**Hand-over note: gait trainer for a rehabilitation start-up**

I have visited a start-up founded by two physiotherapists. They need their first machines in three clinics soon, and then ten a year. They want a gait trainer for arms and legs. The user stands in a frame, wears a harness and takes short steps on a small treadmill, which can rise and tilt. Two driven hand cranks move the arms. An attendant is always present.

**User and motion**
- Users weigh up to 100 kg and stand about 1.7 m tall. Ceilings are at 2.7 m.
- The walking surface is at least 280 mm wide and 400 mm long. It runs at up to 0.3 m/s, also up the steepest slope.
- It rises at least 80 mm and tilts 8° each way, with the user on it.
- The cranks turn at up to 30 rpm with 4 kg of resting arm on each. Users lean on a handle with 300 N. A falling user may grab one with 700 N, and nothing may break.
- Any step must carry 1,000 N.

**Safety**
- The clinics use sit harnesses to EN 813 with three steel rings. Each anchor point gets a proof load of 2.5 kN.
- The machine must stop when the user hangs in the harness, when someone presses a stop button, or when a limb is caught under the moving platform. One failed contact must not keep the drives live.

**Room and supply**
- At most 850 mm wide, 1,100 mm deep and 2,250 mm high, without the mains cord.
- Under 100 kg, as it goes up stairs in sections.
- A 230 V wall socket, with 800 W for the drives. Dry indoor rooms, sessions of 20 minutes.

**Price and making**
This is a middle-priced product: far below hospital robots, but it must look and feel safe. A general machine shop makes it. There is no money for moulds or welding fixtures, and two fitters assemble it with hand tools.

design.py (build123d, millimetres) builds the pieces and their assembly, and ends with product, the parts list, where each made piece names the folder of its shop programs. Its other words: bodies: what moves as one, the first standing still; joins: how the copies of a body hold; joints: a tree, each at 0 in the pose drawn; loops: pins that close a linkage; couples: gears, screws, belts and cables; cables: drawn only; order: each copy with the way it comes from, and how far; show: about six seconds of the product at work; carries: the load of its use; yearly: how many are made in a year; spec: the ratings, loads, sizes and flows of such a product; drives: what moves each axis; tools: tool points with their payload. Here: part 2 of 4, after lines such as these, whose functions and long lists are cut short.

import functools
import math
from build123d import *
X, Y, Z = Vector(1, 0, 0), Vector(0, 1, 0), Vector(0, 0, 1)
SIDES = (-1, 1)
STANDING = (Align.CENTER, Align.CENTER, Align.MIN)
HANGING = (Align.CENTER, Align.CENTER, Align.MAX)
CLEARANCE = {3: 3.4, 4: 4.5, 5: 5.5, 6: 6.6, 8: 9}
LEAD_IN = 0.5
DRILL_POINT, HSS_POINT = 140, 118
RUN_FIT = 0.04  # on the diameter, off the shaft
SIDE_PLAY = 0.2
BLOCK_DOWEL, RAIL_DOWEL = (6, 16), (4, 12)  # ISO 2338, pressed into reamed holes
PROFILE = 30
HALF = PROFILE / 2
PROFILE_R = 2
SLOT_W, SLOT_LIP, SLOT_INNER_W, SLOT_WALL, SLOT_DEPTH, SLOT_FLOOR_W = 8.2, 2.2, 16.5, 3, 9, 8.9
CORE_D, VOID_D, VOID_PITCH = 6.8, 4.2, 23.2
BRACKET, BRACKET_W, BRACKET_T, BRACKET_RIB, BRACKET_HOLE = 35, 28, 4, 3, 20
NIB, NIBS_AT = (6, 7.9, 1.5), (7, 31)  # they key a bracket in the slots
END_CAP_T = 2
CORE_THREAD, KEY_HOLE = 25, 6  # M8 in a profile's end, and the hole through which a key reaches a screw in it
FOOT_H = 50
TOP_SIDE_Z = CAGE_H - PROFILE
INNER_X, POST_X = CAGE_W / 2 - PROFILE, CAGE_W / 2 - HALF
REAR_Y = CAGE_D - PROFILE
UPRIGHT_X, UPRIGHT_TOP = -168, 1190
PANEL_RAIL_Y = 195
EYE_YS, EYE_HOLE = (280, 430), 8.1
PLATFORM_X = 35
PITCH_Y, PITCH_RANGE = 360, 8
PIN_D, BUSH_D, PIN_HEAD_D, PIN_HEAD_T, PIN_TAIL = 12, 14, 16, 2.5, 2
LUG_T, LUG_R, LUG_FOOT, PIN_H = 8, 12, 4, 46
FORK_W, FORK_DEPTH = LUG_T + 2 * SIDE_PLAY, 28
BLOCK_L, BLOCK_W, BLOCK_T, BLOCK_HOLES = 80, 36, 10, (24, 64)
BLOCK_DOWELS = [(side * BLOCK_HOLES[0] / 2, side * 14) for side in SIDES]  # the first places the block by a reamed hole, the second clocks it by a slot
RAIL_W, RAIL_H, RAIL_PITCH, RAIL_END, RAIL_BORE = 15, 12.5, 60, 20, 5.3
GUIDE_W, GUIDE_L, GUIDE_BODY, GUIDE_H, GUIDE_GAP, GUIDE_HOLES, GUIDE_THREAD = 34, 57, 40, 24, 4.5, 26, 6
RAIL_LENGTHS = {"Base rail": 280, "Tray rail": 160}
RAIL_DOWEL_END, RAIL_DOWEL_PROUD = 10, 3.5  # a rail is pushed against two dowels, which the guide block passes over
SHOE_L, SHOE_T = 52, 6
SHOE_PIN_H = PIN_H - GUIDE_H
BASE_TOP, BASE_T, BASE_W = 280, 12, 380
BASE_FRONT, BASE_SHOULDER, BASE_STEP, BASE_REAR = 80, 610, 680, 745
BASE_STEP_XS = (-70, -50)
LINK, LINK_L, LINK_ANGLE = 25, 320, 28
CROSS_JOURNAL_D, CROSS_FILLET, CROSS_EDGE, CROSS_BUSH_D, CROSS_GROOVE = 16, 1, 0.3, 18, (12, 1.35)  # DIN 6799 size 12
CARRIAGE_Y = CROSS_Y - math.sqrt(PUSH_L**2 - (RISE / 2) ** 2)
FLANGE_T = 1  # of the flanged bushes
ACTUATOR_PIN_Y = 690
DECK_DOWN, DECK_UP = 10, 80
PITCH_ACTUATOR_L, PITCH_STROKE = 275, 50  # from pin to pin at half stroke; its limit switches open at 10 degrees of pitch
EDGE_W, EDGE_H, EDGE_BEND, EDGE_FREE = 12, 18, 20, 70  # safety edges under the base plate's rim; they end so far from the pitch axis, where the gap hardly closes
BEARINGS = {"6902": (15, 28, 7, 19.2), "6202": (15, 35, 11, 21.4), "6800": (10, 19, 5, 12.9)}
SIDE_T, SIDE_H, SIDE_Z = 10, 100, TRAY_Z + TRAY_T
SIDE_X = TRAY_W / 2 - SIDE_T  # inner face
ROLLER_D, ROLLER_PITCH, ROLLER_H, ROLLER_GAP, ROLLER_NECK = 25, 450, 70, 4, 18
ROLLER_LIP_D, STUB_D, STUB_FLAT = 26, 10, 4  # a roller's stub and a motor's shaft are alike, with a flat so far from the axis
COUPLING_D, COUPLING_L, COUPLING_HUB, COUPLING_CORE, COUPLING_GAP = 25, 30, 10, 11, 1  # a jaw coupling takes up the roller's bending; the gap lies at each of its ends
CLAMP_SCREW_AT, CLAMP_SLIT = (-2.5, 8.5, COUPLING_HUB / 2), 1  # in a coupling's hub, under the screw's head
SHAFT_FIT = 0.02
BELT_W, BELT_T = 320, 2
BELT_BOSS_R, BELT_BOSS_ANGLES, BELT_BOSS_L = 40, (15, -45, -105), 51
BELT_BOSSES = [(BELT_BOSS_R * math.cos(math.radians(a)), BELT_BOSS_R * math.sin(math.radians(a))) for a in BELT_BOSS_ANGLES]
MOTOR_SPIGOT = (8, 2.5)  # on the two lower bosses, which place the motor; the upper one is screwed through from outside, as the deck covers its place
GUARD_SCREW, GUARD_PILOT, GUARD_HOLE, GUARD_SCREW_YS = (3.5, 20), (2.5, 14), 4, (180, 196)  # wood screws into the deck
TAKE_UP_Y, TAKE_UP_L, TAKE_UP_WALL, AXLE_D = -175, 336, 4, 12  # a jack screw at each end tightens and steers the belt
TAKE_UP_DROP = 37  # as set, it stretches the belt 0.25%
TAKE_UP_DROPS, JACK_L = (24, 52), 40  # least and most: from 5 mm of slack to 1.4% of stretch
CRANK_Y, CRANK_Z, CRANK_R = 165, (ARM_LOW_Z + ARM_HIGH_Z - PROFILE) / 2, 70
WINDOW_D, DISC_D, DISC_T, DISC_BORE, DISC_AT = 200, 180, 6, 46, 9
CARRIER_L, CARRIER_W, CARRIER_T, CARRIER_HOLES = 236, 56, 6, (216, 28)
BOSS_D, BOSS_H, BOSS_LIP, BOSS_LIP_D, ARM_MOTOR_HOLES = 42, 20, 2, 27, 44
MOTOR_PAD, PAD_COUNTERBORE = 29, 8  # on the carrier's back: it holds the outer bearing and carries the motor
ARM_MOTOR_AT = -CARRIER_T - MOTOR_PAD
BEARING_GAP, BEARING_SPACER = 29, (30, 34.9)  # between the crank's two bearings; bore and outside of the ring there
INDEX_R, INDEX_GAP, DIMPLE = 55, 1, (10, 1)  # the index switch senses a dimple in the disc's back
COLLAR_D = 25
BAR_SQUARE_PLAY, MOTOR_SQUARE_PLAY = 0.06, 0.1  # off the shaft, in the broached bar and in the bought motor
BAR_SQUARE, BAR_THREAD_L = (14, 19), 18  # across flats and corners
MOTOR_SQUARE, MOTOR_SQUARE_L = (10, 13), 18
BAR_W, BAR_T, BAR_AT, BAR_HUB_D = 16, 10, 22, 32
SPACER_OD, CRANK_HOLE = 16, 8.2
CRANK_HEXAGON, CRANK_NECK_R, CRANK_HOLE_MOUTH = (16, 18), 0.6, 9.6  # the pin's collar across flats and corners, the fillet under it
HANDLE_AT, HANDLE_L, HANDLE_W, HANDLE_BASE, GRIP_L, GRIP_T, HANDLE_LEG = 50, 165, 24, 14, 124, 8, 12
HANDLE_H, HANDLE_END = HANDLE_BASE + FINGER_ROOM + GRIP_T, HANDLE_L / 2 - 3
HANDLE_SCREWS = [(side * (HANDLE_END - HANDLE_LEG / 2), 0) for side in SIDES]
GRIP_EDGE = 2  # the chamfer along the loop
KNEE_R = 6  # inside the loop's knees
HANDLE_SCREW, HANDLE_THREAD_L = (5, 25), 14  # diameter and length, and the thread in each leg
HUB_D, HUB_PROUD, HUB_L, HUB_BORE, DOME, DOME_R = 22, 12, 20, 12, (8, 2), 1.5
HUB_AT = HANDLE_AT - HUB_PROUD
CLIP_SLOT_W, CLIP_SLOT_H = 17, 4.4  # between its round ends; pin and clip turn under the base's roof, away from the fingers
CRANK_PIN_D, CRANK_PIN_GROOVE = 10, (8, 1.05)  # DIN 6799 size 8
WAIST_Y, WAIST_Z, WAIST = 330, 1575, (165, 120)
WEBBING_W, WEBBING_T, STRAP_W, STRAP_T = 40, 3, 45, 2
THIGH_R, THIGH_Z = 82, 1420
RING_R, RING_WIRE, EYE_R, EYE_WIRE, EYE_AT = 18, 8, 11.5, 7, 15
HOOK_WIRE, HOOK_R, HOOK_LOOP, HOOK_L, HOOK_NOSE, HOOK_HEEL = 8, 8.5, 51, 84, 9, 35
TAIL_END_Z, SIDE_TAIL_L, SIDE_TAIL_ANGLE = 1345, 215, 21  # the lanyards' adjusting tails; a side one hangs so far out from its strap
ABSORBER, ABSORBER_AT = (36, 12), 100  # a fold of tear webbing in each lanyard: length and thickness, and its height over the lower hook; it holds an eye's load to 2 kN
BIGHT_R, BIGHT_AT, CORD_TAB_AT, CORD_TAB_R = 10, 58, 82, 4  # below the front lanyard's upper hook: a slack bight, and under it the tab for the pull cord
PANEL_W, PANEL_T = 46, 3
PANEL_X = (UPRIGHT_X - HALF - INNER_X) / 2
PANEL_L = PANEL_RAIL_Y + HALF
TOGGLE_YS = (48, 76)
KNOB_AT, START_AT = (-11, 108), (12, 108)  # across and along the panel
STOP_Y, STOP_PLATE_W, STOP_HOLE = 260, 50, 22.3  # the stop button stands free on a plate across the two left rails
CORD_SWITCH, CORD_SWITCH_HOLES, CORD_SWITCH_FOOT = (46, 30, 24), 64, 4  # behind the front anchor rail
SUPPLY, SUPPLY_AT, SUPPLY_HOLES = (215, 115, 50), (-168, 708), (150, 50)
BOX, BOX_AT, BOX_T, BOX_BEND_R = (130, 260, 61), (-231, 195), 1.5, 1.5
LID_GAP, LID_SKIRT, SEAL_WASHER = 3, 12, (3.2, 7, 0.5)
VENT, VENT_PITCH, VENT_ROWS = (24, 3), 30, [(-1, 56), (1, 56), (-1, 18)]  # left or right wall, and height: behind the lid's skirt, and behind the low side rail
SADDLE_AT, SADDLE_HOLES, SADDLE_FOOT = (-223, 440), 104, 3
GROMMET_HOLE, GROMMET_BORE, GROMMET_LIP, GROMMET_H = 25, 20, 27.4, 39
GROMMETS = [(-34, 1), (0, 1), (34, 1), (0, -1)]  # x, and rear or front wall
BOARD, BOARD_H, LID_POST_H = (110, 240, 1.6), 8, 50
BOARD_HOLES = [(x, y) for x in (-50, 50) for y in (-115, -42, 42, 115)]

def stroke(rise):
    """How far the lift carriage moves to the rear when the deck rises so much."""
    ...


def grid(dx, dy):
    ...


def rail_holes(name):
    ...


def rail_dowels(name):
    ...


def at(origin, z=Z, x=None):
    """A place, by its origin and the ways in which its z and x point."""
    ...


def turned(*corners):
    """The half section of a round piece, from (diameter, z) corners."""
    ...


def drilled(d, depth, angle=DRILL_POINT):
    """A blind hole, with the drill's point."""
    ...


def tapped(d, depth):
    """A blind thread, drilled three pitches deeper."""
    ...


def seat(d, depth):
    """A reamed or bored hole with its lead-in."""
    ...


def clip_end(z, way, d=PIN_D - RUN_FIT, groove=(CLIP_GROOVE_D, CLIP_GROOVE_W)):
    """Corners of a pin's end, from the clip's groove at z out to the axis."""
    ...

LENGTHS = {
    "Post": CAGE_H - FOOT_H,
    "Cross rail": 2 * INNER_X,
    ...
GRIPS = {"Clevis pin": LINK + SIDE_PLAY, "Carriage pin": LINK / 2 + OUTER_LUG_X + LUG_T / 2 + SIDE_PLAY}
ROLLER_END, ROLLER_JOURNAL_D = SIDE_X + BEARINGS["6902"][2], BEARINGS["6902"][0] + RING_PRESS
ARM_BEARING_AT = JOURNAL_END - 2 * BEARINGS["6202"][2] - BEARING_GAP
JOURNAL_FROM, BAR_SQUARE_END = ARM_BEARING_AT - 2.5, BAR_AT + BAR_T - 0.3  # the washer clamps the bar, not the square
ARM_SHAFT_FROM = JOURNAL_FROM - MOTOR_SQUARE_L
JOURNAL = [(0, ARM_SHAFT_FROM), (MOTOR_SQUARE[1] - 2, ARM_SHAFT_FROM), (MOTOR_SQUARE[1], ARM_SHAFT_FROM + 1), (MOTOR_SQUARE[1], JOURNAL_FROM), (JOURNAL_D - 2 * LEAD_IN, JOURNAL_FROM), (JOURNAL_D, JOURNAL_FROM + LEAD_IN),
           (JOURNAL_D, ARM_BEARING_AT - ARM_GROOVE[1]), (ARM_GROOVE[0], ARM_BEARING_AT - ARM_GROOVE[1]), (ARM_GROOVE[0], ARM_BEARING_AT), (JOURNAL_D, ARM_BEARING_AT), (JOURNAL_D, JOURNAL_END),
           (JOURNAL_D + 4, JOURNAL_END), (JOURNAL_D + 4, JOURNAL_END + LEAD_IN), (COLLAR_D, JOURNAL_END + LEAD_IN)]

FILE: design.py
BAR_SEAT = [(COLLAR_D, BAR_AT), (BAR_SQUARE[1], BAR_AT), (BAR_SQUARE[1], BAR_SQUARE_END - 1), (BAR_SQUARE[1] - 2, BAR_SQUARE_END), (0, BAR_SQUARE_END)]
SQUARES = [(BAR_SQUARE[0] - BAR_SQUARE_PLAY, BAR_AT, BAR_SQUARE_END), (MOTOR_SQUARE[0] - MOTOR_SQUARE_PLAY, JOURNAL_FROM, ARM_SHAFT_FROM)]  # across flats, shoulder and end


def make_crank_shaft():
    """Solid, with a square for the bar at one end and one for the motor's hollow shaft at the other."""
    with BuildPart() as shaft:
        revolve(turned(*JOURNAL, *BAR_SEAT), Axis.Z)
        for flats, shoulder, end in SQUARES:
            with BuildSketch(Plane.XY.offset(shoulder)):
                Circle(COLLAR_D / 2)
                Rectangle(flats, flats, mode=Mode.SUBTRACT)
            extrude(amount=end - shoulder, mode=Mode.SUBTRACT)
        with Locations((0, 0, BAR_SQUARE_END)):
            tapped(8, BAR_THREAD_L)
    return shaft.part


def make_bearing_spacer():
    with BuildPart() as spacer:
        Cylinder(BEARING_SPACER[1] / 2, BEARING_GAP, align=STANDING)
        Hole(BEARING_SPACER[0] / 2)
    return spacer.part


def make_crank_disc():
    """Nothing stands out of its back, so that nothing sweeps past the carrier's edges."""
    with BuildPart() as disc:
        Cylinder(DISC_D / 2, DISC_T, align=STANDING)
        Hole(DISC_BORE / 2)
        with Locations((CRANK_R, 0)):
            Hole(8 / 2)
        with Locations((-CRANK_R, 0)):
            Hole(6 / 2)
        with Locations(at((INDEX_R, 0, 0), -Z)):
            drilled(*DIMPLE, HSS_POINT)
    return disc.part


def make_crank_bar():
    with BuildPart() as bar:
        with BuildSketch() as outline:
            SlotCenterToCenter(2 * CRANK_R, BAR_W)
            Circle(BAR_HUB_D / 2)
            fillet([v for v in outline.vertices() if abs(v.X) < BAR_HUB_D / 2 and abs(v.Y) > 1], 8)
            RectangleRounded(BAR_SQUARE[0], BAR_SQUARE[0], LEAD_IN, mode=Mode.SUBTRACT)
        extrude(amount=BAR_T)
        with Locations((CRANK_R, 0, BAR_T)):
            CounterSinkHole(CRANK_HOLE / 2, CRANK_HOLE_MOUTH / 2, None, 90)
        with Locations((-CRANK_R, 0)):
            Hole(CLEARANCE[6] / 2)
    return bar.part


DISC_SPACER_L = BAR_AT - DISC_AT - DISC_T


def make_disc_spacer():
    with BuildPart() as spacer:
        Cylinder(SPACER_OD / 2, DISC_SPACER_L, align=STANDING)
        Hole(CRANK_HOLE / 2)
    return spacer.part


CRANK_PIN_COLLAR, CRANK_PIN_PLAIN, CRANK_PIN_TAIL = HUB_AT - BAR_AT - BAR_T, BAR_T + 2, BAR_AT + BAR_T - DISC_AT
CRANK_PIN_CLIP = CRANK_PIN_COLLAR + HUB_L + SIDE_PLAY
CRANK_PIN_SCREW = [(0, -CRANK_PIN_TAIL), (6.4, -CRANK_PIN_TAIL), (8, 0.8 - CRANK_PIN_TAIL), (8, 0), (CRANK_HEXAGON[1], 0)]
CRANK_PIN_JOURNAL = [(CRANK_HEXAGON[1], CRANK_PIN_COLLAR), (CRANK_PIN_D - RUN_FIT, CRANK_PIN_COLLAR), *clip_end(CRANK_PIN_CLIP, 1, CRANK_PIN_D - RUN_FIT, CRANK_PIN_GROOVE)]


def make_crank_pin():
    """Its hexagon bears on the bar at z = 0, and its M8 tail screws into the disc, flush with its back. With thread locker and 25 N m it clamps with 15 kN; 300 N on the grip needs 10."""
    with BuildPart() as pin:
        revolve(turned(*CRANK_PIN_SCREW, *CRANK_PIN_JOURNAL), Axis.Z)
        fillet(pin.edges().filter_by(GeomType.CIRCLE).filter_by_position(Axis.Z, 0, 0).sort_by(SortBy.RADIUS)[0], CRANK_NECK_R)
        with BuildSketch():
            Circle(CRANK_HEXAGON[1])
            add(hexagon_face(CRANK_HEXAGON[0]), mode=Mode.SUBTRACT)
        extrude(amount=CRANK_PIN_COLLAR, mode=Mode.SUBTRACT)
    return pin.part


def make_handle():
    """The loop, whose two legs stand on the base."""
    knee = HANDLE_H - 20
    outer = [(HANDLE_END, HANDLE_BASE), (HANDLE_END, knee), (GRIP_L / 2, HANDLE_H)]
    inner = [(HANDLE_END - HANDLE_LEG, HANDLE_BASE), (HANDLE_END - HANDLE_LEG, knee), (GRIP_L / 2 - 4, HANDLE_H - GRIP_T)]
    with BuildPart() as handle:
        with BuildSketch(Plane.XZ) as outline:
            for corners, mode in ((outer, Mode.ADD), (inner, Mode.SUBTRACT)):
                Polygon(*corners, *[(-x, z) for x, z in reversed(corners)], align=None, mode=mode)
            fillet([outline.vertices().sort_by_distance((side * x, z, 0))[0] for x, z in inner[1:] for side in SIDES], KNEE_R)
        extrude(amount=HANDLE_W / 2 - 2, both=True)
        chamfer([e for e in handle.edges() if e.center().Z > HANDLE_BASE + 1 and abs(e.center().Y) > 1], GRIP_EDGE)
        with Locations(*[at((x, y, HANDLE_BASE), -Z) for x, y in HANDLE_SCREWS]):
            tapped(HANDLE_SCREW[0], HANDLE_THREAD_L)
    return handle.part


def make_handle_base():
    """The clip is pushed in, and out again, through a slot from side to side."""
    bush_end = HUB_L - HUB_PROUD
    with BuildPart() as base:
        with BuildSketch():
            RectangleRounded(HANDLE_L, HANDLE_W, 4)
        extrude(amount=HANDLE_BASE)
        Cylinder(HUB_D / 2, HUB_PROUD, align=HANGING)
        with Locations((0, 0, HANDLE_BASE)):
            Cylinder(DOME[0] / 2, DOME[1], align=STANDING)
        fillet(base.edges().sort_by(Axis.Z)[-1], DOME_R)
        with Locations(at((0, 0, -HUB_PROUD), -Z)):
            seat(HUB_BORE, HUB_L)
        with BuildSketch(Plane.XZ):
            with Locations((0, bush_end + CLIP_SLOT_H / 2)):
                SlotCenterToCenter(CLIP_SLOT_W, CLIP_SLOT_H)
        extrude(amount=HANDLE_W / 2, both=True, mode=Mode.SUBTRACT)
        with Locations(*HANDLE_SCREWS):
            Hole(CLEARANCE[HANDLE_SCREW[0]] / 2)
    return base.part


# ---------------------------------------------------------------- Electrics

PANEL_HOLES = {**{(0, y): 12.2 for y in TOGGLE_YS}, KNOB_AT: 7.2, START_AT: 12.2, (0, HALF): CLEARANCE[6], (0, PANEL_RAIL_Y): CLEARANCE[6]}


def make_switch_panel():
    with BuildPart() as panel:
        with BuildSketch():
            with Locations((0, PANEL_L / 2)):
                RectangleRounded(PANEL_W, PANEL_L, 2)
            for spot, d in PANEL_HOLES.items():
                with Locations(spot):
                    Circle(d / 2, mode=Mode.SUBTRACT)
        extrude(amount=PANEL_T)
    return panel.part


STOP_PLATE_HOLES = [(x - PANEL_X, 0) for x in (-POST_X, UPRIGHT_X)]


def make_stop_plate():
    with BuildPart() as plate:
        with BuildSketch():
            RectangleRounded(POST_X + UPRIGHT_X + PROFILE, STOP_PLATE_W, 4)
            Circle(STOP_HOLE / 2, mode=Mode.SUBTRACT)
            with Locations(*STOP_PLATE_HOLES):
                Circle(CLEARANCE[6] / 2, mode=Mode.SUBTRACT)
        extrude(amount=PANEL_T)
    return plate.part


BOX_CORNER = BOX_T + BOX_BEND_R + 1  # each bend stops so far short of the corner
BOX_SEAM = BOX_T + 0.2  # and each wall, above its bend, so far
LID = (BOX[0] + 2 * (LID_GAP + BOX_T), BOX[1] + 2 * (LID_GAP + BOX_T), LID_SKIRT)
VENTS = [(wall, k * VENT_PITCH, z) for wall, z in VENT_ROWS for k in range(-3, 4)]


def folded_pan(width, length, height):
    """A sheet that lies on z = 0, with four walls bent up, which meet at the corners."""
    with BuildPart() as pan:
        for plane, across, along in ((Plane.XZ, width, length), (Plane.YZ, length, width)):
            with BuildSketch(plane):
                RectangleRounded(across, 2 * height, BOX_BEND_R + BOX_T, align=(Align.CENTER, Align.MIN))
                with Locations((0, BOX_T)):
                    RectangleRounded(across - 2 * BOX_T, 2 * height, BOX_BEND_R, align=(Align.CENTER, Align.MIN), mode=Mode.SUBTRACT)
                Rectangle(across, 2 * height, mode=Mode.INTERSECT)
            extrude(amount=along / 2 - BOX_CORNER, both=True)
            with BuildSketch(plane):
                with Locations(*[(side * (across - BOX_T) / 2, BOX_CORNER) for side in SIDES]):
                    Rectangle(BOX_T, height - BOX_CORNER, align=(Align.CENTER, Align.MIN))
            extrude(amount=along / 2 - BOX_SEAM, both=True)
        with Locations(*BOARD_HOLES):
            Hole(CLEARANCE[3] / 2, BOX_T)
    return pan.part


def make_control_box():
    """The reliefs at the floor's corners drain it."""
    width, length, _ = BOX
    with BuildPart() as box:
        add(folded_pan(*BOX))
        with Locations(*[at((x, wall * length / 2, GROMMET_H), Y * wall) for x, wall in GROMMETS]):
            Hole(GROMMET_HOLE / 2, BOX_T)
        with BuildSketch(*[Plane((wall * width / 2, y, z), Y, X * wall) for wall, y, z in VENTS]):
            SlotOverall(*VENT)
        extrude(amount=-BOX_T, mode=Mode.SUBTRACT)
    return box.part


def make_box_lid():
    """A closed pan, put on upside down: its skirt sheds drips outside the walls."""
    with BuildPart() as lid:
        add(folded_pan(*LID))
    return lid.part


def make_controller_board():
    with BuildPart() as board:
        Box(*BOARD, align=STANDING)
        with Locations(*BOARD_HOLES):
            Hole(3.2 / 2)
    return board.part


# ---------------------------------------------------------------- Bought: fasteners, bushes, bearings, guides

SCREW_HEADS = {  # diameter, height, key
    "ISO4762": {3: (5.5, 3, 2.5), 4: (7, 4, 3), 5: (8.5, 5, 4), 6: (10, 6, 5)},
    "ISO7380": {3: (5.7, 1.65, 2), 4: (7.6, 2.2, 2.5), 5: (9.5, 2.75, 3), 6: (10.5, 3.3, 4), 8: (14, 4.4, 5)},
    "ISO10642": {5: (11.2, 0, 3), 6: (13.4, 0, 4)},
    "ISO4026": {4: (4, 0, 2), 5: (5, 0, 2.5)},
}


def hexagon_face(flats):
    return Face(Wire.make_polygon([Vector(flats / math.sqrt(3), 0).rotate(Axis.Z, 60 * k) for k in range(6)]))


def hexagon(flats, z, height, mode=Mode.ADD):
    extrude(Plane.XY.offset(z) * hexagon_face(flats), height, mode=mode)


def make_screw(standard, d, length):
    head, height, key = SCREW_HEADS[standard][d]
    top = {"ISO4762": [(d, 0), (head, 0), (head, 0.9 * height), (0.9 * head, height)], "ISO7380": [(d, 0), (head, 0), (head, 0.15 * height), (0.85 * head, 0.55 * height), (0.5 * head, height)],
           "ISO10642": [(d, (d - head) / 2), (head, 0)], "ISO4026": [(d, 0)]}[standard]
    with BuildPart() as screw:
        revolve(turned((0, -length), (0.8 * d, -length), (d, 0.1 * d - length), *top, (0, height)), Axis.Z)
        hexagon(key, height - 0.6 * (height or 0.7 * d), d, Mode.SUBTRACT)
    return screw.part


def make_dowel(d, length):
    edge = 0.1 * d
    with BuildPart() as dowel:
        revolve(turned((0, 0), (d - 2 * edge, 0), (d, edge), (d, length - edge), (d - 2 * edge, length), (0, length)), Axis.Z)
    return dowel.part


def make_wood_screw():
    d, length = GUARD_SCREW
    with BuildPart() as screw:
        revolve(turned((0, -length), (0.3, -length), (d, 1.2 * d - length), (d, -d / 2), (2 * d, 0), (0, 0)), Axis.Z)
        with Locations(Pos(), Rot(0, 0, 90)):
            Box(d, 0.8, 1.5, align=HANGING, mode=Mode.SUBTRACT)
    return screw.part


def make_jack_screw():
    with BuildPart() as screw:
        revolve(turned((0, -JACK_L), (4, -JACK_L), (5, 0.5 - JACK_L), (5, 0), (0, 0)), Axis.Z)
        hexagon(8, 0, 3.5)
    return screw.part


def make_nut(d, flats, height):
    with BuildPart() as nut:
        hexagon(flats, 0, height)
        revolve(turned((d, 0), (flats, 0), (1.2 * flats, 0.08 * flats), (1.2 * flats, height - 0.08 * flats), (flats, height), (d, height)), Axis.Z, mode=Mode.INTERSECT)
    return nut.part


def make_nylon_nut():
    with BuildPart() as nut:
        add(make_nut(8, 13, 6.8))
        revolve(turned((8, 6.8), (12.2, 6.8), (10.4, 9.2), (8, 9.2)), Axis.Z)
    return nut.part


def make_ring(bore, outside, height, flange=0):
    """A washer or a bush; a flange lies below z = 0."""
    with BuildPart() as ring:
        Cylinder(outside / 2, height, align=STANDING)
        if flange:
            Cylinder(flange / 2, FLANGE_T, align=HANGING)
        Hole(bore / 2)
        if flange:  # clears the shaft's fillet
            chamfer(ring.edges().group_by(Axis.Z)[0].sort_by(SortBy.RADIUS)[0], 0.7 * CROSS_FILLET)
    return ring.part


def make_clip(groove, outside, thickness, mouth):
    with BuildPart() as clip:
        with BuildSketch():
            Circle(outside / 2)
            Circle(groove / 2, mode=Mode.SUBTRACT)
            Polygon((0, -mouth / 2), (groove / 2, -mouth / 2), (outside / 2, -0.6 * mouth), (outside / 2, 0.6 * mouth), (groove / 2, mouth / 2), (0, mouth / 2), align=None, mode=Mode.SUBTRACT)
        extrude(amount=thickness)
    return clip.part


def make_inner_ring(size):
    bore, _, width, split = BEARINGS[size]
    return make_ring(bore, split, width)


def make_outer_ring(size):
    _, outside, width, split = BEARINGS[size]
    seal = outside - 0.35 * (outside - split)
    with BuildPart() as ring:
        revolve(turned((split + 0.1, 0.3), (seal, 0.3), (seal, 0), (outside, 0), (outside, width), (seal, width), (seal, width - 0.3), (split + 0.1, width - 0.3)), Axis.Z)
    return ring.part


def make_corner_bracket():
    """Its legs run along x and z from the corner."""
    with BuildPart() as bracket:
        with BuildSketch(Plane.XZ):
            Polygon((0, 0), (BRACKET, 0), (BRACKET, BRACKET_T), (BRACKET - 4, BRACKET_T), (BRACKET_T, BRACKET - 4), (BRACKET_T, BRACKET), (0, BRACKET), align=None)
        extrude(amount=BRACKET_W / 2, both=True)
        with Locations((BRACKET_T, 0, BRACKET_T)):
            Box(BRACKET, BRACKET_W - 2 * BRACKET_RIB, BRACKET, align=(Align.MIN, Align.CENTER, Align.MIN), mode=Mode.SUBTRACT)
        with Locations(at((BRACKET_HOLE, 0, 0), Z), at((0, 0, BRACKET_HOLE), X)):
            Hole(CLEARANCE[6] / 2, BRACKET_T)
        with Locations(*[at(along * nib, out, along) for along, out in ((X, Z), (Z, X)) for nib in NIBS_AT]):
            Box(*NIB, align=HANGING)
    return bracket.part


def make_end_cap():
    """Its ribbed peg is pressed into the profile's core."""
    with BuildPart() as cap:
        with BuildSketch():
            RectangleRounded(PROFILE, PROFILE, PROFILE_R)
        extrude(amount=END_CAP_T)
        Cylinder((CORE_D + 0.08) / 2, 10, align=HANGING)
    return cap.part


def make_slot_cover():
    """A short length that keeps cables in their slot, which runs along x; the profile's face is z = 0."""
    edge = SLOT_W / 2 - 0.05
    half = [(edge, 0), (edge, -SLOT_LIP), (edge + 0.4, -SLOT_LIP), (edge - 0.3, -3), (edge - 0.7, -3), (edge - 0.7, -0.7)]
    with BuildPart() as cover:
        with BuildSketch(Plane.YZ):
            Polygon(*half, *[(-y, z) for y, z in reversed(half)], align=None)
        extrude(amount=20, both=True)
    return cover.part


def make_slot_nut():
    """The profile's face is z = 0, and its slot runs along x. A sprung ball bears on the slot's floor, and keeps the nut where it is pushed."""
    half = [(7.8, -SLOT_LIP), (7.8, -5), (5.8, -7)]
    with BuildPart() as nut:
        with BuildSketch(Plane.YZ.offset(-6)):
            Polygon(*[(-y, z) for y, z in half], *reversed(half), align=None)
        extrude(amount=18, dir=X)
        with Locations((0, 0, -SLOT_LIP)):
            Box(12, 8, SLOT_LIP - 0.6, align=STANDING)
        with Locations((8, 0, 2 - SLOT_DEPTH)):
            Sphere(2, rotation=(0, 90, 0))
        Hole(6 / 2)
    return nut.part


def make_levelling_foot():
    with BuildPart() as foot:
        revolve(turned((0, 0), (40, 0), (40, 8), (18, 16), (8, 16), (8, FOOT_H + CORE_THREAD - 5), (0, FOOT_H + CORE_THREAD - 5)), Axis.Z)
        hexagon(13, 16, 6)
    return foot.part


def make_standoff(height):
    with BuildPart() as standoff:
        hexagon(5.5, 0, height)
        Cylinder(3 / 2, 6, align=HANGING)
        with Locations((0, 0, height)):
            Hole(3 / 2, 6)
    return standoff.part


def rail_section(play):
    half = [(RAIL_W / 2, 0), (RAIL_W / 2, 5.5), (RAIL_W / 2 - 1.5, 7), (RAIL_W / 2 - 1.5, 8), (RAIL_W / 2, 9.5), (RAIL_W / 2, RAIL_H)]
    half = [(x + play, z + play * (z == RAIL_H)) for x, z in half]
    return Face(Wire.make_polygon([(x, 0, z) for x, z in half] + [(-x, 0, z) for x, z in reversed(half)]))


def make_guide_rail(name):
    with BuildPart() as rail:
        extrude(rail_section(0), RAIL_LENGTHS[name], dir=Y)
        with Locations(*[(0, y, RAIL_H) for y in rail_holes(name)]):
            CounterBoreHole(CLEARANCE[4] / 2, 7.5 / 2, RAIL_BORE)
    return rail.part

def make_guide_block():
    with BuildPart() as block:
        with Locations((0, 0, GUIDE_GAP)):
            Box(GUIDE_W, GUIDE_BODY, GUIDE_H - GUIDE_GAP, align=STANDING)
            Box(GUIDE_W - 1, GUIDE_L, GUIDE_H - GUIDE_GAP - 1, align=STANDING)  # end caps with wipers
        extrude(rail_section(0.04), GUIDE_L, dir=Y, both=True, mode=Mode.SUBTRACT)
        with Locations(*[(x, y, GUIDE_H) for x, y in grid(GUIDE_HOLES, GUIDE_HOLES)]):
            Hole(4 / 2, GUIDE_THREAD)
    return block.part


# ---------------------------------------------------------------- Bought: drives

ACTUATOR_L = ACTUATOR_PIN_Y - CARRIAGE_Y
TUBE_END, GEAR_FROM, GEAR_TO, ACTUATOR_MOTOR = 380, 42, 92, (32, 67, 28)  # from the rear pin; the motor's height, place and radius
ROD_D, ROD_INSIDE, ROD_NUT_L = 25, 60, 16


def rear_fork():
    """An actuator's fork about its rear pin, which lies along x."""
    with BuildPart() as eye:
        with BuildSketch(Plane.YZ):
            SlotCenterPoint((-GEAR_FROM / 2, 0), (0, 0), LINK)
        extrude(amount=LINK / 2, both=True)
        with Locations((0, (LINK - FORK_DEPTH) / 2, 0)):
            Box(FORK_W, LINK + FORK_DEPTH, 2 * LINK, mode=Mode.SUBTRACT)
        with Locations(at((0, 0, 0), X)):
            Hole(PIN_D / 2)
    return eye.part


def rod_way(tube_end, nut_front, nut_rear):
    """Hollows an actuator for its rod and for the travel of the rod's nut."""
    with Locations(at((0, 0, 0), -Y)):
        add(Solid.revolve(turned((0, nut_rear), (28.2, nut_rear), (28.2, nut_front), (ROD_D + 0.1, nut_front), (ROD_D + 0.1, tube_end), (0, tube_end)), 360, Axis.Z), mode=Mode.SUBTRACT)


def make_actuator():
    """Drawn from its rear pin; the rod comes out toward -y."""
    height, place, radius = ACTUATOR_MOTOR
    with BuildPart() as case:
        add(rear_fork())
        with Locations(at((0, 0, 0), -Y)):
            add(Solid.revolve(turned((0, GEAR_FROM), (60, GEAR_FROM), (66, GEAR_FROM + 3), (66, GEAR_TO), (42, GEAR_TO + 6), (42, GEAR_TO + 30), (32, GEAR_TO + 30), (32, TUBE_END - 16),
                                     (34, TUBE_END - 16), (34, TUBE_END), (0, TUBE_END)), 360, Axis.Z))
        rod_way(TUBE_END, TUBE_END - ROD_INSIDE - stroke(-DECK_DOWN), TUBE_END - ROD_INSIDE - ROD_NUT_L - stroke(DECK_UP))
        with Locations(at((0, -place, height), -X)):
            add(Solid.revolve(turned((0, -30), (26, -30), (26, 22), (2 * radius + 4, 26), (2 * radius + 4, 34), (2 * radius, 34), (2 * radius, 128), (2 * radius - 8, 132), (0, 132)), 360, Axis.Z))
    return case.part


PITCH_TUBE_END, PITCH_GEAR_TO, PITCH_GEAR_W, PITCH_CAN = 225, 82, 66, (-58, 58, 200)  # from the rear pin; the motor's x, diameter and far end


def make_pitch_actuator():
    """Drawn like the lift's; its motor lies beside the tube."""
    x, d, end = PITCH_CAN
    with BuildPart() as case:
        add(rear_fork())
        with BuildSketch(Plane.XZ.offset(GEAR_FROM)):
            SlotCenterPoint((x / 2, 0), (0, 0), PITCH_GEAR_W)
        extrude(amount=PITCH_GEAR_TO - GEAR_FROM)
        with BuildSketch(Plane.XZ.offset(PITCH_GEAR_TO)):
            Circle(40 / 2)
        extrude(amount=PITCH_TUBE_END - PITCH_GEAR_TO)
        with BuildSketch(Plane.XZ.offset(PITCH_GEAR_TO)):
            with Locations((x, 0)):
                Circle(d / 2)
        extrude(amount=end - PITCH_GEAR_TO)
        rod_way(PITCH_TUBE_END, PITCH_TUBE_END - ROD_INSIDE + PITCH_STROKE / 2, PITCH_TUBE_END - ROD_INSIDE - ROD_NUT_L - PITCH_STROKE / 2)
    return case.part


def make_actuator_rod(outside):
    """An open tube with a cross hole at z = 0, so far outside the case, and the screw's nut at its inner end."""
    length = outside + ROD_INSIDE
    with BuildPart() as rod:
        revolve(turned((19, -15), (ROD_D, -15), (ROD_D, length), (28, length), (28, length + ROD_NUT_L), (0, length + ROD_NUT_L), (0, length), (19, length)), Axis.Z)
        with Locations(at((0, 0, 0), X)):
            Hole(PIN_D / 2)
    return rod.part


BELT_WORM = (-40, -39)  # the worm's axis, below and behind the output
COVER_Z, COVER_SCREW_R, COVER_SCREW_ANGLES = -52, 31, (60, 140, 220)  # the gear case's cover
FLANGE_SCREWS = [(side * 15, -side * 25) for side in SIDES]  # about the worm's axis
LEAD_OUT = (45, -42, -63)  # the face of the leads' grommet
BRAKE_D, BRAKE_FROM, BRAKE_TO = 56, 166, 198  # on the can's end, with the Hall sensor
MOTOR_SHAFT_FROM = -50
CASE_Z = SIDE_X + SIDE_T - ROLLER_END - COUPLING_L - 2 * COUPLING_GAP  # the gear case's face


def make_belt_motor(braked=False):
    """Wiper type. Three bosses stand on z = 0, the output points to +z, and the can to +x."""
    below, behind = BELT_WORM
    spigot, spigot_l = MOTOR_SPIGOT[0] - SHAFT_FIT, MOTOR_SPIGOT[1]
    with BuildPart() as motor:
        revolve(turned((0, -57), (36, -57), (42, -54), (60, -54), (60, COVER_Z - 0.6), (56.5, COVER_Z - 0.6), (56.5, COVER_Z), (58, COVER_Z), (58, -34), (50, CASE_Z), (0, CASE_Z)), Axis.Z)
        with Locations(at((0, below, behind), X)):
            add(Solid.revolve(turned((0, -26), (9, -26), (9, -23), (17, -23), (22, 20), (30, 44), (72, 50), (76, 52), (76, 58), (72, 58), (72, 158), (62, 166), (24, 166), (22, 174), (0, 174)), 360, Axis.Z))
            if braked:
                add(Solid.revolve(turned((0, BRAKE_FROM), (BRAKE_D, BRAKE_FROM), (BRAKE_D, BRAKE_TO - 3), (BRAKE_D - 6, BRAKE_TO), (0, BRAKE_TO)), 360, Axis.Z))
        with Locations(at((-26, below, behind), -X)):  # socket of the worm's thrust screw
            add(Solid.extrude(hexagon_face(3), Z * -2.5), mode=Mode.SUBTRACT)
        with Locations(*[at((50, below + y, behind + z), -X) for y, z in FLANGE_SCREWS]):  # the can's screws
            Cylinder(8 / 2, 5, align=STANDING)
        with Locations(*[at((45, below + y, behind + z), -X) for y, z in FLANGE_SCREWS]):
            add(Solid.extrude(hexagon_face(3), Z * -2), mode=Mode.SUBTRACT)
        with BuildSketch(Plane.YZ.offset(LEAD_OUT[0])):
            with Locations(LEAD_OUT[1:]):
                SlotOverall(15, 8)
        extrude(amount=5)
        for angle in COVER_SCREW_ANGLES:  # the cover's lugs and screws
            with Locations(Rot(0, 0, angle) * Pos(COVER_SCREW_R, 0, COVER_Z)):
                add(Solid.revolve(turned((0, -4.5), (4.5, -4.5), (6.5, -3.5), (6.5, -2), (9, -2), (9, 9), (0, 9)), 360, Axis.Z))
        with Locations((0, 33, COVER_Z - 1)):  # ear on the cover
            Box(10, 12, 2)
            Cylinder(4 / 2, 2, align=(Align.CENTER, Align.MIN, Align.CENTER), mode=Mode.SUBTRACT)
        with Locations(*BELT_BOSSES):
            Cylinder(13 / 2, BELT_BOSS_L, align=HANGING)
        for angle in BELT_BOSS_ANGLES:  # ribs out to the bosses
            with Locations(Rot(0, 0, angle) * Pos(BELT_BOSS_R, 0, -22)):
                Box(BELT_BOSS_R - COUPLING_D / 2 - 3, 4, 28, align=(Align.MAX, Align.CENTER, Align.MAX))
        with Locations(BELT_BOSSES[0]):
            Hole(CLEARANCE[6] / 2, BELT_BOSS_L)
        with Locations(*BELT_BOSSES[1:]):
            add(Solid.revolve(turned((0, 0), (spigot, 0), (spigot, spigot_l - LEAD_IN), (spigot - 2 * LEAD_IN, spigot_l), (0, spigot_l)), 360, Axis.Z))
            Hole(6 / 2, 14)
        Hole(STUB_D / 2 + 0.05, -MOTOR_SHAFT_FROM)
    return motor.part


def make_belt_motor_shaft():
    """Its flat faces +x."""
    d, end = STUB_D - SHAFT_FIT, CASE_Z + COUPLING_GAP + COUPLING_HUB
    with BuildPart() as shaft:
        revolve(turned((0, MOTOR_SHAFT_FROM), (d, MOTOR_SHAFT_FROM), (d, end - LEAD_IN), (d - 2 * LEAD_IN, end), (0, end)), Axis.Z)
        with Locations((STUB_FLAT, 0, CASE_Z + COUPLING_GAP / 2)):
            Box(STUB_D, STUB_D, 2 * COUPLING_HUB, align=(Align.MIN, Align.CENTER, Align.MIN), mode=Mode.SUBTRACT)
    return shaft.part


JAW_L = COUPLING_L - 2 * COUPLING_HUB


def jaws(count, first):
    """Sectors of 45 degrees, outside the spider's core."""
    with BuildSketch() as sectors:
        with PolarLocations(0, count, first):
            Polygon((0, 0), *[Vector(COUPLING_D, 0).rotate(Axis.Z, side * 22.5) for side in SIDES], align=None)
        Circle(COUPLING_D / 2, mode=Mode.INTERSECT)
        Circle(COUPLING_CORE / 2, mode=Mode.SUBTRACT)
    return sectors.sketch


def make_coupling_hub():
    """Its back is z = 0. A screw across the slit clamps it, and the bore's flat, at +x, carries the torque."""
    with BuildPart() as hub:
        with BuildSketch():
            Circle(COUPLING_D / 2)
            Circle(STUB_D / 2, mode=Mode.SUBTRACT)
            with Locations((STUB_FLAT, 0)):
                Rectangle(STUB_D / 2, STUB_D, align=(Align.MIN, Align.CENTER))
            Rectangle(CLAMP_SLIT, COUPLING_D, align=(Align.CENTER, Align.MIN), mode=Mode.SUBTRACT)
        extrude(amount=COUPLING_HUB)
        extrude(Plane.XY.offset(COUPLING_HUB) * jaws(2, 0), JAW_L - COUPLING_GAP)
        with Locations(at(CLAMP_SCREW_AT, -X)):
            Cylinder(6 / 2, COUPLING_D / 2, align=STANDING, mode=Mode.SUBTRACT)
            Cylinder(CLEARANCE[3] / 2, -CLAMP_SCREW_AT[0], align=HANGING, mode=Mode.SUBTRACT)
            Hole(3 / 2)
    return hub.part


def make_coupling_spider():
    with BuildPart() as spider:
        with BuildSketch():
            add(jaws(4, 45))
            Circle(COUPLING_CORE / 2)
        extrude(amount=JAW_L - 2 * COUPLING_GAP)
    return spider.part


ARM_CAN, ARM_CAN_D = (-12, -5.5, 100), 42  # the can's axis, and its far end
ARM_HUB_D, ARM_HUB = 18, (-21, -1)  # the hollow output shaft, from and to
CLUTCH_CAP_D, CLUTCH_CAP_AT = 30, -26.5  # over the nut that sets the slip clutch in the worm wheel


def make_arm_motor():
    """Flat type. Its spigot enters the carrier and holds the bearings' outer rings."""
    spigot = ARM_BEARING_AT - ARM_MOTOR_AT
    with BuildPart() as motor:
        with BuildSketch():
            RectangleRounded(CARRIER_W, CARRIER_W, 6)
        extrude(amount=-24)
        with Locations(at((0, *ARM_CAN[:2]), X)):
            add(Solid.revolve(turned((0, 14), (ARM_CAN_D - 10, 14), (ARM_CAN_D, 26), (ARM_CAN_D, ARM_CAN[2] - 2), (ARM_CAN_D - 4, ARM_CAN[2]), (0, ARM_CAN[2])), 360, Axis.Z))
        Box(CARRIER_W + 2, 2 * CARRIER_W, MOTOR_PAD, align=STANDING, mode=Mode.SUBTRACT)
        Cylinder(CLUTCH_CAP_D / 2, -CLUTCH_CAP_AT, align=HANGING)
        revolve(turned((27, 0), (BEARINGS["6202"][1] - RUN_FIT, 0), (BEARINGS["6202"][1] - RUN_FIT, spigot), (27, spigot)), Axis.Z)
        with GridLocations(ARM_MOTOR_HOLES, ARM_MOTOR_HOLES, 2, 2):
            Hole(4 / 2, 8)
        Hole(ARM_HUB_D / 2 + 0.05, -ARM_HUB[0])
    return motor.part


def make_arm_motor_shaft():
    with BuildPart() as hub:
        with BuildSketch(Plane.XY.offset(ARM_HUB[0])):
            Circle(ARM_HUB_D / 2)
            Rectangle(MOTOR_SQUARE[0], MOTOR_SQUARE[0], mode=Mode.SUBTRACT)
        extrude(amount=ARM_HUB[1] - ARM_HUB[0])
    return hub.part


def belt_outline(radius):
    """Round the two rollers and the take-up roller, at that distance from their axes."""
    with BuildSketch() as outline:
        Polygon((-ROLLER_PITCH / 2, 0), (TAKE_UP_Y, -TAKE_UP_DROP), (ROLLER_PITCH / 2, 0), align=None)
        offset(amount=radius)
    return outline.sketch


def make_belt():
    with BuildPart() as belt:
        extrude(belt_outline(ROLLER_D / 2 + BELT_T), BELT_W / 2, both=True)
        extrude(belt_outline(ROLLER_D / 2), BELT_W / 2, both=True, mode=Mode.SUBTRACT)
    return belt.part


# ---------------------------------------------------------------- Bought: electrics

SUPPLY_TERMINALS = {"plus": -40, "minus": -28, "earth": -16}  # across its left end


def make_supply():
    length, width, height = SUPPLY
    with BuildPart() as supply:
        Box(*SUPPLY, align=STANDING)
        with Locations((-length / 2, -16, 22)):  # recess of the terminal block
            Box(30, 72, height, align=STANDING, mode=Mode.SUBTRACT)
        with Locations((20, 0, height)):  # vents
            with GridLocations(9, 26, 15, 4):
                Box(4, 20, 2, mode=Mode.SUBTRACT)
        with Locations(at((30, -width / 2, height - 11), -Y)):  # perforation in the flank
            with GridLocations(6, 6, 20, 3):
                Box(4, 4, 2, mode=Mode.SUBTRACT)
        with Locations(*[at((x, -width / 2, z), -Y) for x in (-75, 100) for z in (12, 34)]):  # the cover's screws
            Cylinder(5.5 / 2, 1.5, align=STANDING)
        with Locations((-length / 2 + 45, width / 2, 25)):  # IEC C14 inlet with fuse drawer
            Box(44, 8, 28)
        with GridLocations(*SUPPLY_HOLES, 2, 2):
            Hole(4 / 2, 6)
    return supply.part


def make_mains_plug():
    """It lies on the floor; its cord comes from +y."""
    with BuildPart() as plug:
        with BuildSketch():
            Polygon((-5, 0), (-17, -22), (-17, -40), (17, -40), (17, -22), (5, 0), align=None)
        extrude(amount=24)
        with Locations((-7, -49, 7), (7, -49, 7), (0, -49, 18)):
            Box(1.5, 18, 6)
    return plug.part


def make_inductive_switch(length):
    """Its sensing face is z = 0, and its cable leaves at -length."""
    with BuildPart() as switch:
        Cylinder(8 / 2, length, align=HANGING)
    return switch.part


TOGGLE_BODY = (32, 20, 20)


def make_toggle():
    with BuildPart() as toggle:
        Box(*TOGGLE_BODY, align=HANGING)
        revolve(turned((0, 0), (12, 0), (12, 11), (3.5, 11), (6, 26), (4, 28), (0, 28)), Axis.Z)
    return toggle.part


def make_toggle_base():
    with BuildPart() as base:
        Box(TOGGLE_BODY[0] + 2, TOGGLE_BODY[1], 12, align=HANGING)
        with Locations((0, 0, -12)):
            with GridLocations(13, 11, 3, 2):
                Box(6, 1, 7, align=HANGING)
    return base.part


def make_speed_pot():
    with BuildPart() as pot:
        revolve(turned((0, -10), (17, -10), (17, 0), (7, 0), (7, 7), (6, 7), (6, 18), (0, 18)), Axis.Z)
    return pot.part


def make_speed_knob():
    with BuildPart() as knob:
        revolve(turned((6, 0), (20, 0), (18, 14), (0, 14), (0, 10), (6, 10)), Axis.Z)
    return knob.part


def make_stop_button():
    with BuildPart() as button:
        revolve(turned((0, -38), (20, -38), (20, -16), (22, -16), (22, 0), (29, 0), (29, 14), (18, 14), (18, 26), (40, 26), (40, 31), (30, 36), (0, 38)), Axis.Z)
    return button.part


def make_start_button():
    with BuildPart() as button:
        revolve(turned((0, -22), (10.5, -22), (10.5, -12), (12, -12), (12, 0), (14, 0), (14, 2), (9, 2), (9, 4), (0, 4)), Axis.Z)
    return button.part


CORD_EYE = (0, 9, 14)  # where the cord is tied


def make_cord_switch():
    """Its foot lies on z = 0 along x; the plunger points to +y, and the gland to -x."""
    length, height, depth = CORD_SWITCH
    with BuildPart() as switch:
        with BuildSketch():
            SlotCenterToCenter(CORD_SWITCH_HOLES, 16)
        extrude(amount=CORD_SWITCH_FOOT)
        with BuildSketch():
            with Locations((0, -height / 2 - 2)):
                RectangleRounded(length, height, 3)
        extrude(amount=depth)
        with Locations(at((0, -2, CORD_EYE[2]), Y)):
            Cylinder(6 / 2, 5, align=STANDING)
        with Locations((0, CORD_EYE[1] - 3, CORD_EYE[2])):
            Torus(4, 1.2)
        with Locations(at((-length / 2, -height / 2 - 2, depth / 2), -X)):
            Cylinder(12 / 2, 8, align=STANDING)
        with GridLocations(CORD_SWITCH_HOLES, 0, 2, 1):
            Hole(CLEARANCE[6] / 2, CORD_SWITCH_FOOT)
    return switch.part


EDGE_X, EDGE_STEP_X = (BASE_W - EDGE_W) / 2, BASE_STEP_XS[1] + EDGE_W / 2
EDGE_PATHS = {
    "Front safety edge": [(-EDGE_X, PITCH_Y - EDGE_FREE), (-EDGE_X, BASE_FRONT + EDGE_W / 2), (EDGE_X, BASE_FRONT + EDGE_W / 2), (EDGE_X, PITCH_Y - EDGE_FREE)],
    "Rear safety edge": [(-EDGE_X, PITCH_Y + EDGE_FREE), (-EDGE_X, BASE_SHOULDER - EDGE_W / 2), (EDGE_STEP_X, BASE_SHOULDER - EDGE_W / 2), (EDGE_STEP_X, BASE_REAR - EDGE_W / 2),
                         (EDGE_X, BASE_REAR - EDGE_W / 2), (EDGE_X, PITCH_Y + EDGE_FREE)],
}


def make_safety_edge(name):
    """A hollow rubber bead that hangs from z = 0 by its adhesive foot. Whatever lies under the base plate's rim presses it first, and breaks both stop chains."""
    with BuildPart() as edge:
        with BuildLine() as line:
            FilletPolyline(*EDGE_PATHS[name], radius=EDGE_BEND)
        with BuildSketch(Plane(EDGE_PATHS[name][0], X, -Y)):
            Rectangle(EDGE_W, EDGE_H - EDGE_W / 2, align=(Align.CENTER, Align.MAX))
            with Locations((0, EDGE_W / 2 - EDGE_H)):
                Circle(EDGE_W / 2)
        sweep(path=line.wire())
    return edge.part


def make_grommet(wall):
    face = wall / 2
    with BuildPart() as grommet:
        revolve(turned((GROMMET_BORE, -face - 2), (GROMMET_HOLE - 1, -face - 2), (GROMMET_LIP, -face), (GROMMET_HOLE, -face), (GROMMET_HOLE, face), (GROMMET_LIP, face), (GROMMET_LIP, face + 2),
                       (GROMMET_BORE, face + 2)), Axis.Z)
    return grommet.part


def make_cable_saddle():
    with BuildPart() as saddle:
        with BuildSketch():
            SlotCenterToCenter(SADDLE_HOLES, 12)
        extrude(amount=SADDLE_FOOT)
        Box(SADDLE_HOLES - 10, 12, 10, align=(Align.CENTER, Align.CENTER, Align.MIN))
        Box(SADDLE_HOLES - 16, 12, 6.6, align=(Align.CENTER, Align.CENTER, Align.MIN), mode=Mode.SUBTRACT)
        with GridLocations(SADDLE_HOLES, 0, 2, 1):
            Hole(CLEARANCE[4] / 2)
    return saddle.part


# ---------------------------------------------------------------- Bought: harness


def make_eye_bolt():
    """Its collar bears on z = 0, and its eye lies in the plane of x and z."""
    with BuildPart() as bolt:
        revolve(turned((0, -45), (8, -45), (8, 0), (20, 0), (20, 3), (12, 6), (0, 6)), Axis.Z)
        with Locations(at((0, 0, EYE_AT), Y)):
            Torus(EYE_R, EYE_WIRE / 2)
    return bolt.part


def make_harness_ring():
    with BuildPart() as ring:
        Torus(RING_R, RING_WIRE / 2)
    return ring.part


GATE_TONGUE, GATE_SLEEVE = (3, 5), (11, 14)  # width and length in the hook's heel; diameter and length of the locking sleeve


def make_snap_hook():
    """Forged. It hangs from z = 0 by its loop, which lies across the webbing's bar at -HOOK_L."""
    bar = STRAP_W / 2 + HOOK_WIRE + 0.5
    with BuildPart() as hook:
        for plane, corners, radius in ((Plane.YZ, [(HOOK_R, -HOOK_NOSE), (HOOK_R, 0), (-HOOK_R, 0), (-HOOK_R, -HOOK_LOOP), (HOOK_R, -HOOK_LOOP), (HOOK_R, -HOOK_HEEL)], HOOK_R - 0.5),
                                       (Plane.XZ, [(0, -HOOK_LOOP - 9), (bar, 14 - HOOK_L), (bar, -HOOK_L), (-bar, -HOOK_L), (-bar, 14 - HOOK_L)], 5)):
            with BuildLine(plane) as wire:
                FilletPolyline(*corners, radius=radius, close=plane == Plane.XZ)
            path = wire.wire()
            sweep(Plane(path @ 0, z_dir=path % 0) * Face(Wire.make_circle(HOOK_WIRE / 2)), path)
        with Locations((0, 0, -HOOK_LOOP - 5)):  # swivel
            Box(12, 12, 20)
        with Locations((0, HOOK_R, -HOOK_HEEL)):
            Box(GATE_TONGUE[0], 2 * HOOK_WIRE, GATE_TONGUE[1], align=HANGING, mode=Mode.SUBTRACT)
    return hook.part


def make_hook_gate():
    """It shuts the hook's mouth, and its sleeve locks it."""
    with BuildPart() as gate:
        with Locations((0, HOOK_R, -HOOK_HEEL)):
            Cylinder(HOOK_WIRE / 2, HOOK_HEEL - HOOK_NOSE, align=STANDING)
            Box(GATE_TONGUE[0], HOOK_WIRE - 1, GATE_TONGUE[1], align=HANGING)
        with Locations((0, HOOK_R, 2 - HOOK_HEEL)):
            Cylinder(GATE_SLEEVE[0] / 2, GATE_SLEEVE[1], align=STANDING)
    return gate.part


def anchor(side):
    """A side of the harness (0: the front): the eye's middle, the ring's middle, the way from ring to eye, and the way across the strap."""
    if side:
        eye, tab = Vector(side * (INNER_X - EYE_AT), EYE_YS[1], TOP_SIDE_Z - HALF), Vector(side * WAIST[0], WAIST_Y, WAIST_Z + WEBBING_W / 2 + RING_WIRE)
        toward = eye
    else:
        eye, tab = Vector(0, HALF, TOP_SIDE_Z - EYE_AT), Vector(0, WAIST_Y - WAIST[1], WAIST_Z + WEBBING_W / 2 + RING_WIRE)
        toward = eye - Z * (EYE_SEAT + HOOK_L)
    way = (toward - tab).normalized()
    return eye, tab + way * RING_R, way, (X - way * way.X).normalized()


EYE_SEAT, RING_SEAT = EYE_R - (EYE_WIRE + HOOK_WIRE) / 2 - 0.1, RING_R - (RING_WIRE + HOOK_WIRE) / 2 - 0.1  # how far from their middles a hook's wire lies


def strap_span(side):
    """The middles of the two hooks' bars."""
    eye, ring, way, _ = anchor(side)
    return eye - (way if side else Z) * (EYE_SEAT + HOOK_L), ring + way * (RING_SEAT + HOOK_L)


def make_strap(side):
    """A sewn loop of webbing from z = 0 down to the other hook, with its adjusting tail; the front one has the bight that the pull cord bridges."""
    top, bottom = strap_span(side)
    length, bore = (top - bottom).length, HOOK_WIRE + 0.1
    eye, web, taper = bore / 2 + STRAP_T, STRAP_T, 25
    with BuildPart() as strap:
        with BuildSketch(Plane.YZ):
            half = [(eye - 0.2, 0), (web, -taper), (web, taper - length), (eye - 0.2, -length)]
            Polygon(*[(-y, z) for y, z in half], *reversed(half), align=None)
            with Locations((0, 0), (0, -length)):
                Circle(eye)
            with Locations((0, -taper - 8), (0, taper + 8 - length), (0, taper + 50 - length)):  # bar tacks
                Rectangle(2 * web + 2, 8)
            with Locations((0, ABSORBER_AT - length)):
                RectangleRounded(ABSORBER[1], ABSORBER[0], 1.5, align=(Align.CENTER, Align.MAX))
            if not side:
                with Locations((0, -BIGHT_AT)):
                    Circle(BIGHT_R + web)
                    Circle(BIGHT_R - web, mode=Mode.SUBTRACT)
                with Locations((-web, -BIGHT_AT)):
                    Rectangle(BIGHT_R, 2 * (BIGHT_R + web), align=(Align.MAX, Align.CENTER), mode=Mode.SUBTRACT)
                drop, lean = top.Z - TAIL_END_Z, math.degrees(math.atan2(bottom.Y - top.Y, top.Z - bottom.Z))
                with Locations(Rot(0, 0, -lean) * Pos(-bore / 2 - STRAP_T / 2 - 3, -drop / 2)):
                    SlotOverall(drop + 12, 6 + STRAP_T, rotation=90)
                    SlotOverall(drop - 30, 6 - STRAP_T, rotation=90, mode=Mode.SUBTRACT)
                    with Locations((0, 40)):  # seam across the tail
                        Rectangle(8 + STRAP_T, 6)
            with Locations((0, 0), (0, -length)):
                Circle(bore / 2, mode=Mode.SUBTRACT)
        extrude(amount=STRAP_W / 2, both=True)
        with Locations((0, 0, taper + 29 - length)):  # adjuster
            Box(STRAP_W + 6, 2 * web + 5, 18)
        if side:
            with Locations(Pos(0, 0, -taper) * Rot(0, -SIDE_TAIL_ANGLE, 0)):
                Box(STRAP_W, STRAP_T, SIDE_TAIL_L, align=HANGING)
        else:
            with Locations(at((0, web + CORD_TAB_R / 2, -CORD_TAB_AT), X)):
                Torus(CORD_TAB_R, 1.2)
    return strap.part


def webbing(start, end, across, width=30, hem=0):
    run = Vector(end) - Vector(start)
    place = at(start, run, (across - run.normalized() * across.dot(run.normalized())).normalized())
    with Locations(place):
        Box(width, WEBBING_T, run.length, align=STANDING)
    if hem:
        with Locations(place * Pos(0, 0, run.length)):
            Box(width + 1, 2 * WEBBING_T, hem)


def on_waist(x):
    """The place on the front of the waist belt at that x; its z points outward."""
    wide, deep = WAIST
    y = -deep * math.sqrt(1 - (x / wide) ** 2)
    return at((x, y, 0), (x / wide**2, y / deep**2, 0))


def make_harness():
    """A waist belt and two thigh loops, about the middle of the waist."""
    wide, deep = WAIST
    middle, drop, thigh_x = Vector(0, WAIST_Y, WAIST_Z), THIGH_Z - WAIST_Z, THIGH_R + 6
    with BuildPart() as harness:
        with BuildSketch():
            Ellipse(wide + WEBBING_T / 2, deep + WEBBING_T / 2)
            Ellipse(wide - WEBBING_T / 2, deep - WEBBING_T / 2, mode=Mode.SUBTRACT)
        extrude(amount=WEBBING_W / 2, both=True)
        with BuildSketch(Plane.XY.offset(drop)):
            with GridLocations(2 * thigh_x, 0, 2, 1):
                Circle(THIGH_R + WEBBING_T / 2)
                Circle(THIGH_R - WEBBING_T / 2, mode=Mode.SUBTRACT)
        extrude(amount=WEBBING_W / 2, both=True)
        with BuildSketch(Plane.YZ):  # belay loop
            with Locations((-deep - 11, -12)):
                SlotOverall(66, 24, rotation=90)
                SlotOverall(56, 14, rotation=90, mode=Mode.SUBTRACT)
        extrude(amount=9, both=True)
        for side in SIDES:
            for face in SIDES:  # risers from the belt to the loop
                webbing((side * 20, face * (deep - 1), 0), (side * thigh_x, face * (THIGH_R - 1), drop), X)
            webbing((side * (wide - 2), -20, 5), (side * (wide + 35), -45, -70), X * side - Y, hem=16)  # loose ends
            webbing((side * (thigh_x + THIGH_R - 4), -15, drop + 5), (side * (thigh_x + THIGH_R + 40), -35, drop - 75), X * side - Y, hem=16)
            with Locations(on_waist(side * 105)):  # buckle
                Box(34, 48, 12)
            with Locations(on_waist(side * 105) * Pos(0, 0, 6)):
                with GridLocations(14, 0, 2, 1):
                    Box(8, WEBBING_W, 5, mode=Mode.SUBTRACT)
            with Locations(*[on_waist(side * x) for x in range(40, 80, 8)]):  # bar tacks
                Box(4, WEBBING_W - 6, WEBBING_T + 2)
        for side in (-1, 0, 1):
            _, ring, way, across = anchor(side)
            with Locations(at(ring - middle - way * (RING_R + 4), way, across)):
                Box(14, 14, 22)
            with Locations(at(ring - middle, way.cross(across), across)):
                Torus(RING_R, RING_WIRE / 2 + 0.05, mode=Mode.SUBTRACT)
    return harness.part


# ---------------------------------------------------------------- Where each copy stands, and the order of assembly

PLACES, BODIES, JOINS, ORDER = {}, {"frame": []}, [], []
MIDDLE = X * PLATFORM_X
HAND = {-1: "left", 1: "right"}


def copy(piece, place, body="frame"):
    PLACES.setdefault(piece, []).append(place)
    name = f"{piece}-{len(PLACES[piece])}"
    BODIES.setdefault(body, []).append(name)
    return name


def put(names, way=None, travel=60):
    names = [names] if isinstance(names, str) else list(names)
    return {"put": names, "from": [round(v, 4) for v in Vector(way).normalized()], "travel": travel} if way is not None else {"put": names}


def aside(name, *steps):
    """Builds a group on the bench, and gives its name."""
    ORDER.append({"group": name, "steps": list(steps)})
    return "@" + name


def fasten(piece, spots, way, body="frame", travel=60):
    """A step that puts in screws, washers or nuts, all facing way."""
    return put([copy(piece, at(spot, way), body) for spot in spots], way, travel)


def joined(one, other, how="press"):
    JOINS.append([one, other, how])
    return one


def bearing(name, place, housing_body, shaft_body, **pressed):
    """Its two rings. The one named is pressed into or onto that copy; otherwise they are push fits between shoulders."""
    rings = {ring: copy(f"{name} {ring} ring", place, body) for ring, body in (("outer", housing_body), ("inner", shaft_body))}
    for ring, seat_of in pressed.items():
        joined(rings[ring], seat_of)
    return list(rings.values())


def clipped(pin, spot, way, side, body, piece="Pin clip"):
    """A step that snaps an E-clip, which comes from side, into its groove."""
    return put(joined(copy(piece, at(spot, way, -side), body), pin, "snap"), side, 22)


def pinned(spot, way, side, body, piece="Clevis pin"):
    """Steps for a headed pin that goes through the fork at spot along way."""
    head = spot - way * (LINK / 2)
    pin = copy(piece, at(head, way), body)
    return [put(pin, -way, GRIPS[piece] + 10), clipped(pin, head + way * GRIPS[piece], way, side, body)]


def bushed(piece, place, height, body):
    """A pivot block or a shoe with its bush pressed in."""
    lugged, across = copy(piece, place, body), Plane(place).x_dir
    bush = joined(copy("Lug bush", place * at((-LUG_T / 2, 0, height), X), body), lugged)
    return aside(lugged.lower(), put(lugged), put(bush, across, 15))


def points(place, spots, z=0):
    return [(place * Pos(x, y, z)).position for x, y in spots]


def doweled(plate, place, spots, size, proud, body):
    """A step that presses dowels into the plate on which place stands."""
    d, length = size
    return put([joined(copy(f"Dowel {d}x{length}", place * Pos(x, y, proud - length), body), plate) for x, y in spots], Plane(place).z_dir, 20)


def guide(piece, plate, place, body):
    """Steps for a rail on its plate."""
    up = Plane(place).z_dir
    return [doweled(plate, place, rail_dowels(piece), RAIL_DOWEL, RAIL_DOWEL_PROUD, body), put(copy(piece, place, body), up, 20),
            fasten("Screw M4x16", points(place, [(0, y) for y in rail_holes(piece)], RAIL_H - RAIL_BORE), up, body, 30)]


def pivot_block(plate, place, body):
    up = Plane(place).z_dir
    return [doweled(plate, place, BLOCK_DOWELS, BLOCK_DOWEL, BLOCK_DOWEL[1] / 2, body), put(bushed("Pivot block", place, PIN_H, body), up),
            fasten("Screw M6x20", points(place, grid(*BLOCK_HOLES), BLOCK_T), up, body, 30)]


def slider(place, body):
    """Steps for a guide block and its shoe."""
    up, top = Plane(place).z_dir, place * Pos(0, 0, GUIDE_H)
    return [put(copy("Guide block", place, body), -Y, 120), put(bushed("Slider shoe", top, SHOE_PIN_H, body), up), fasten("Screw M4x10", points(top, grid(GUIDE_HOLES, GUIDE_HOLES), SHOE_T), up, body, 30)]


def pivot(x, y, z):
    return MIDDLE + Vector(x, y, z)


# The cage. Each profile gets its slot nuts, and its foot or end screws, before it goes up.

BARS, SLOT_NUTS, END_FITTINGS = {}, {}, {}


def bar(piece, start, way, across=None):
    name = copy(piece, at(start, way, across))
    BARS[name] = (Vector(start), way, LENGTHS[piece])
    SLOT_NUTS[name], END_FITTINGS[name] = [], []
    return name


def footed(piece, x, y, across=None):
    name = bar(piece, (x, y, FOOT_H), Z, across)
    END_FITTINGS[name] = [fasten("Nut M8", [(x, y, FOOT_H)], -Z, travel=10), put(copy("Levelling foot", Pos(x, y)), -Z, 30)]
    return name


def side_anchor_rail(x):
    """The heads of its two end screws slide down the posts' slots, and are tightened through the key holes."""
    z = TOP_SIDE_Z - HALF
    name = bar("Side anchor rail", (x, PROFILE, z), Y, X)
    END_FITTINGS[name] = [fasten("Button screw M8x20", [Vector(x, y, z) + out * SLOT_LIP], out, travel=25) for y, out in ((PROFILE, -Y), (REAR_Y, Y))]
    return name


def bar_at(spot, out):
    """The profile whose face lies at that spot."""
    for name, (start, way, length) in BARS.items():
        offset = spot - out * HALF - start
        if 0 < offset.dot(way) < length and (offset - way * offset.dot(way)).length < 0.01:
            return name
    raise ValueError(f"no profile at {spot}")
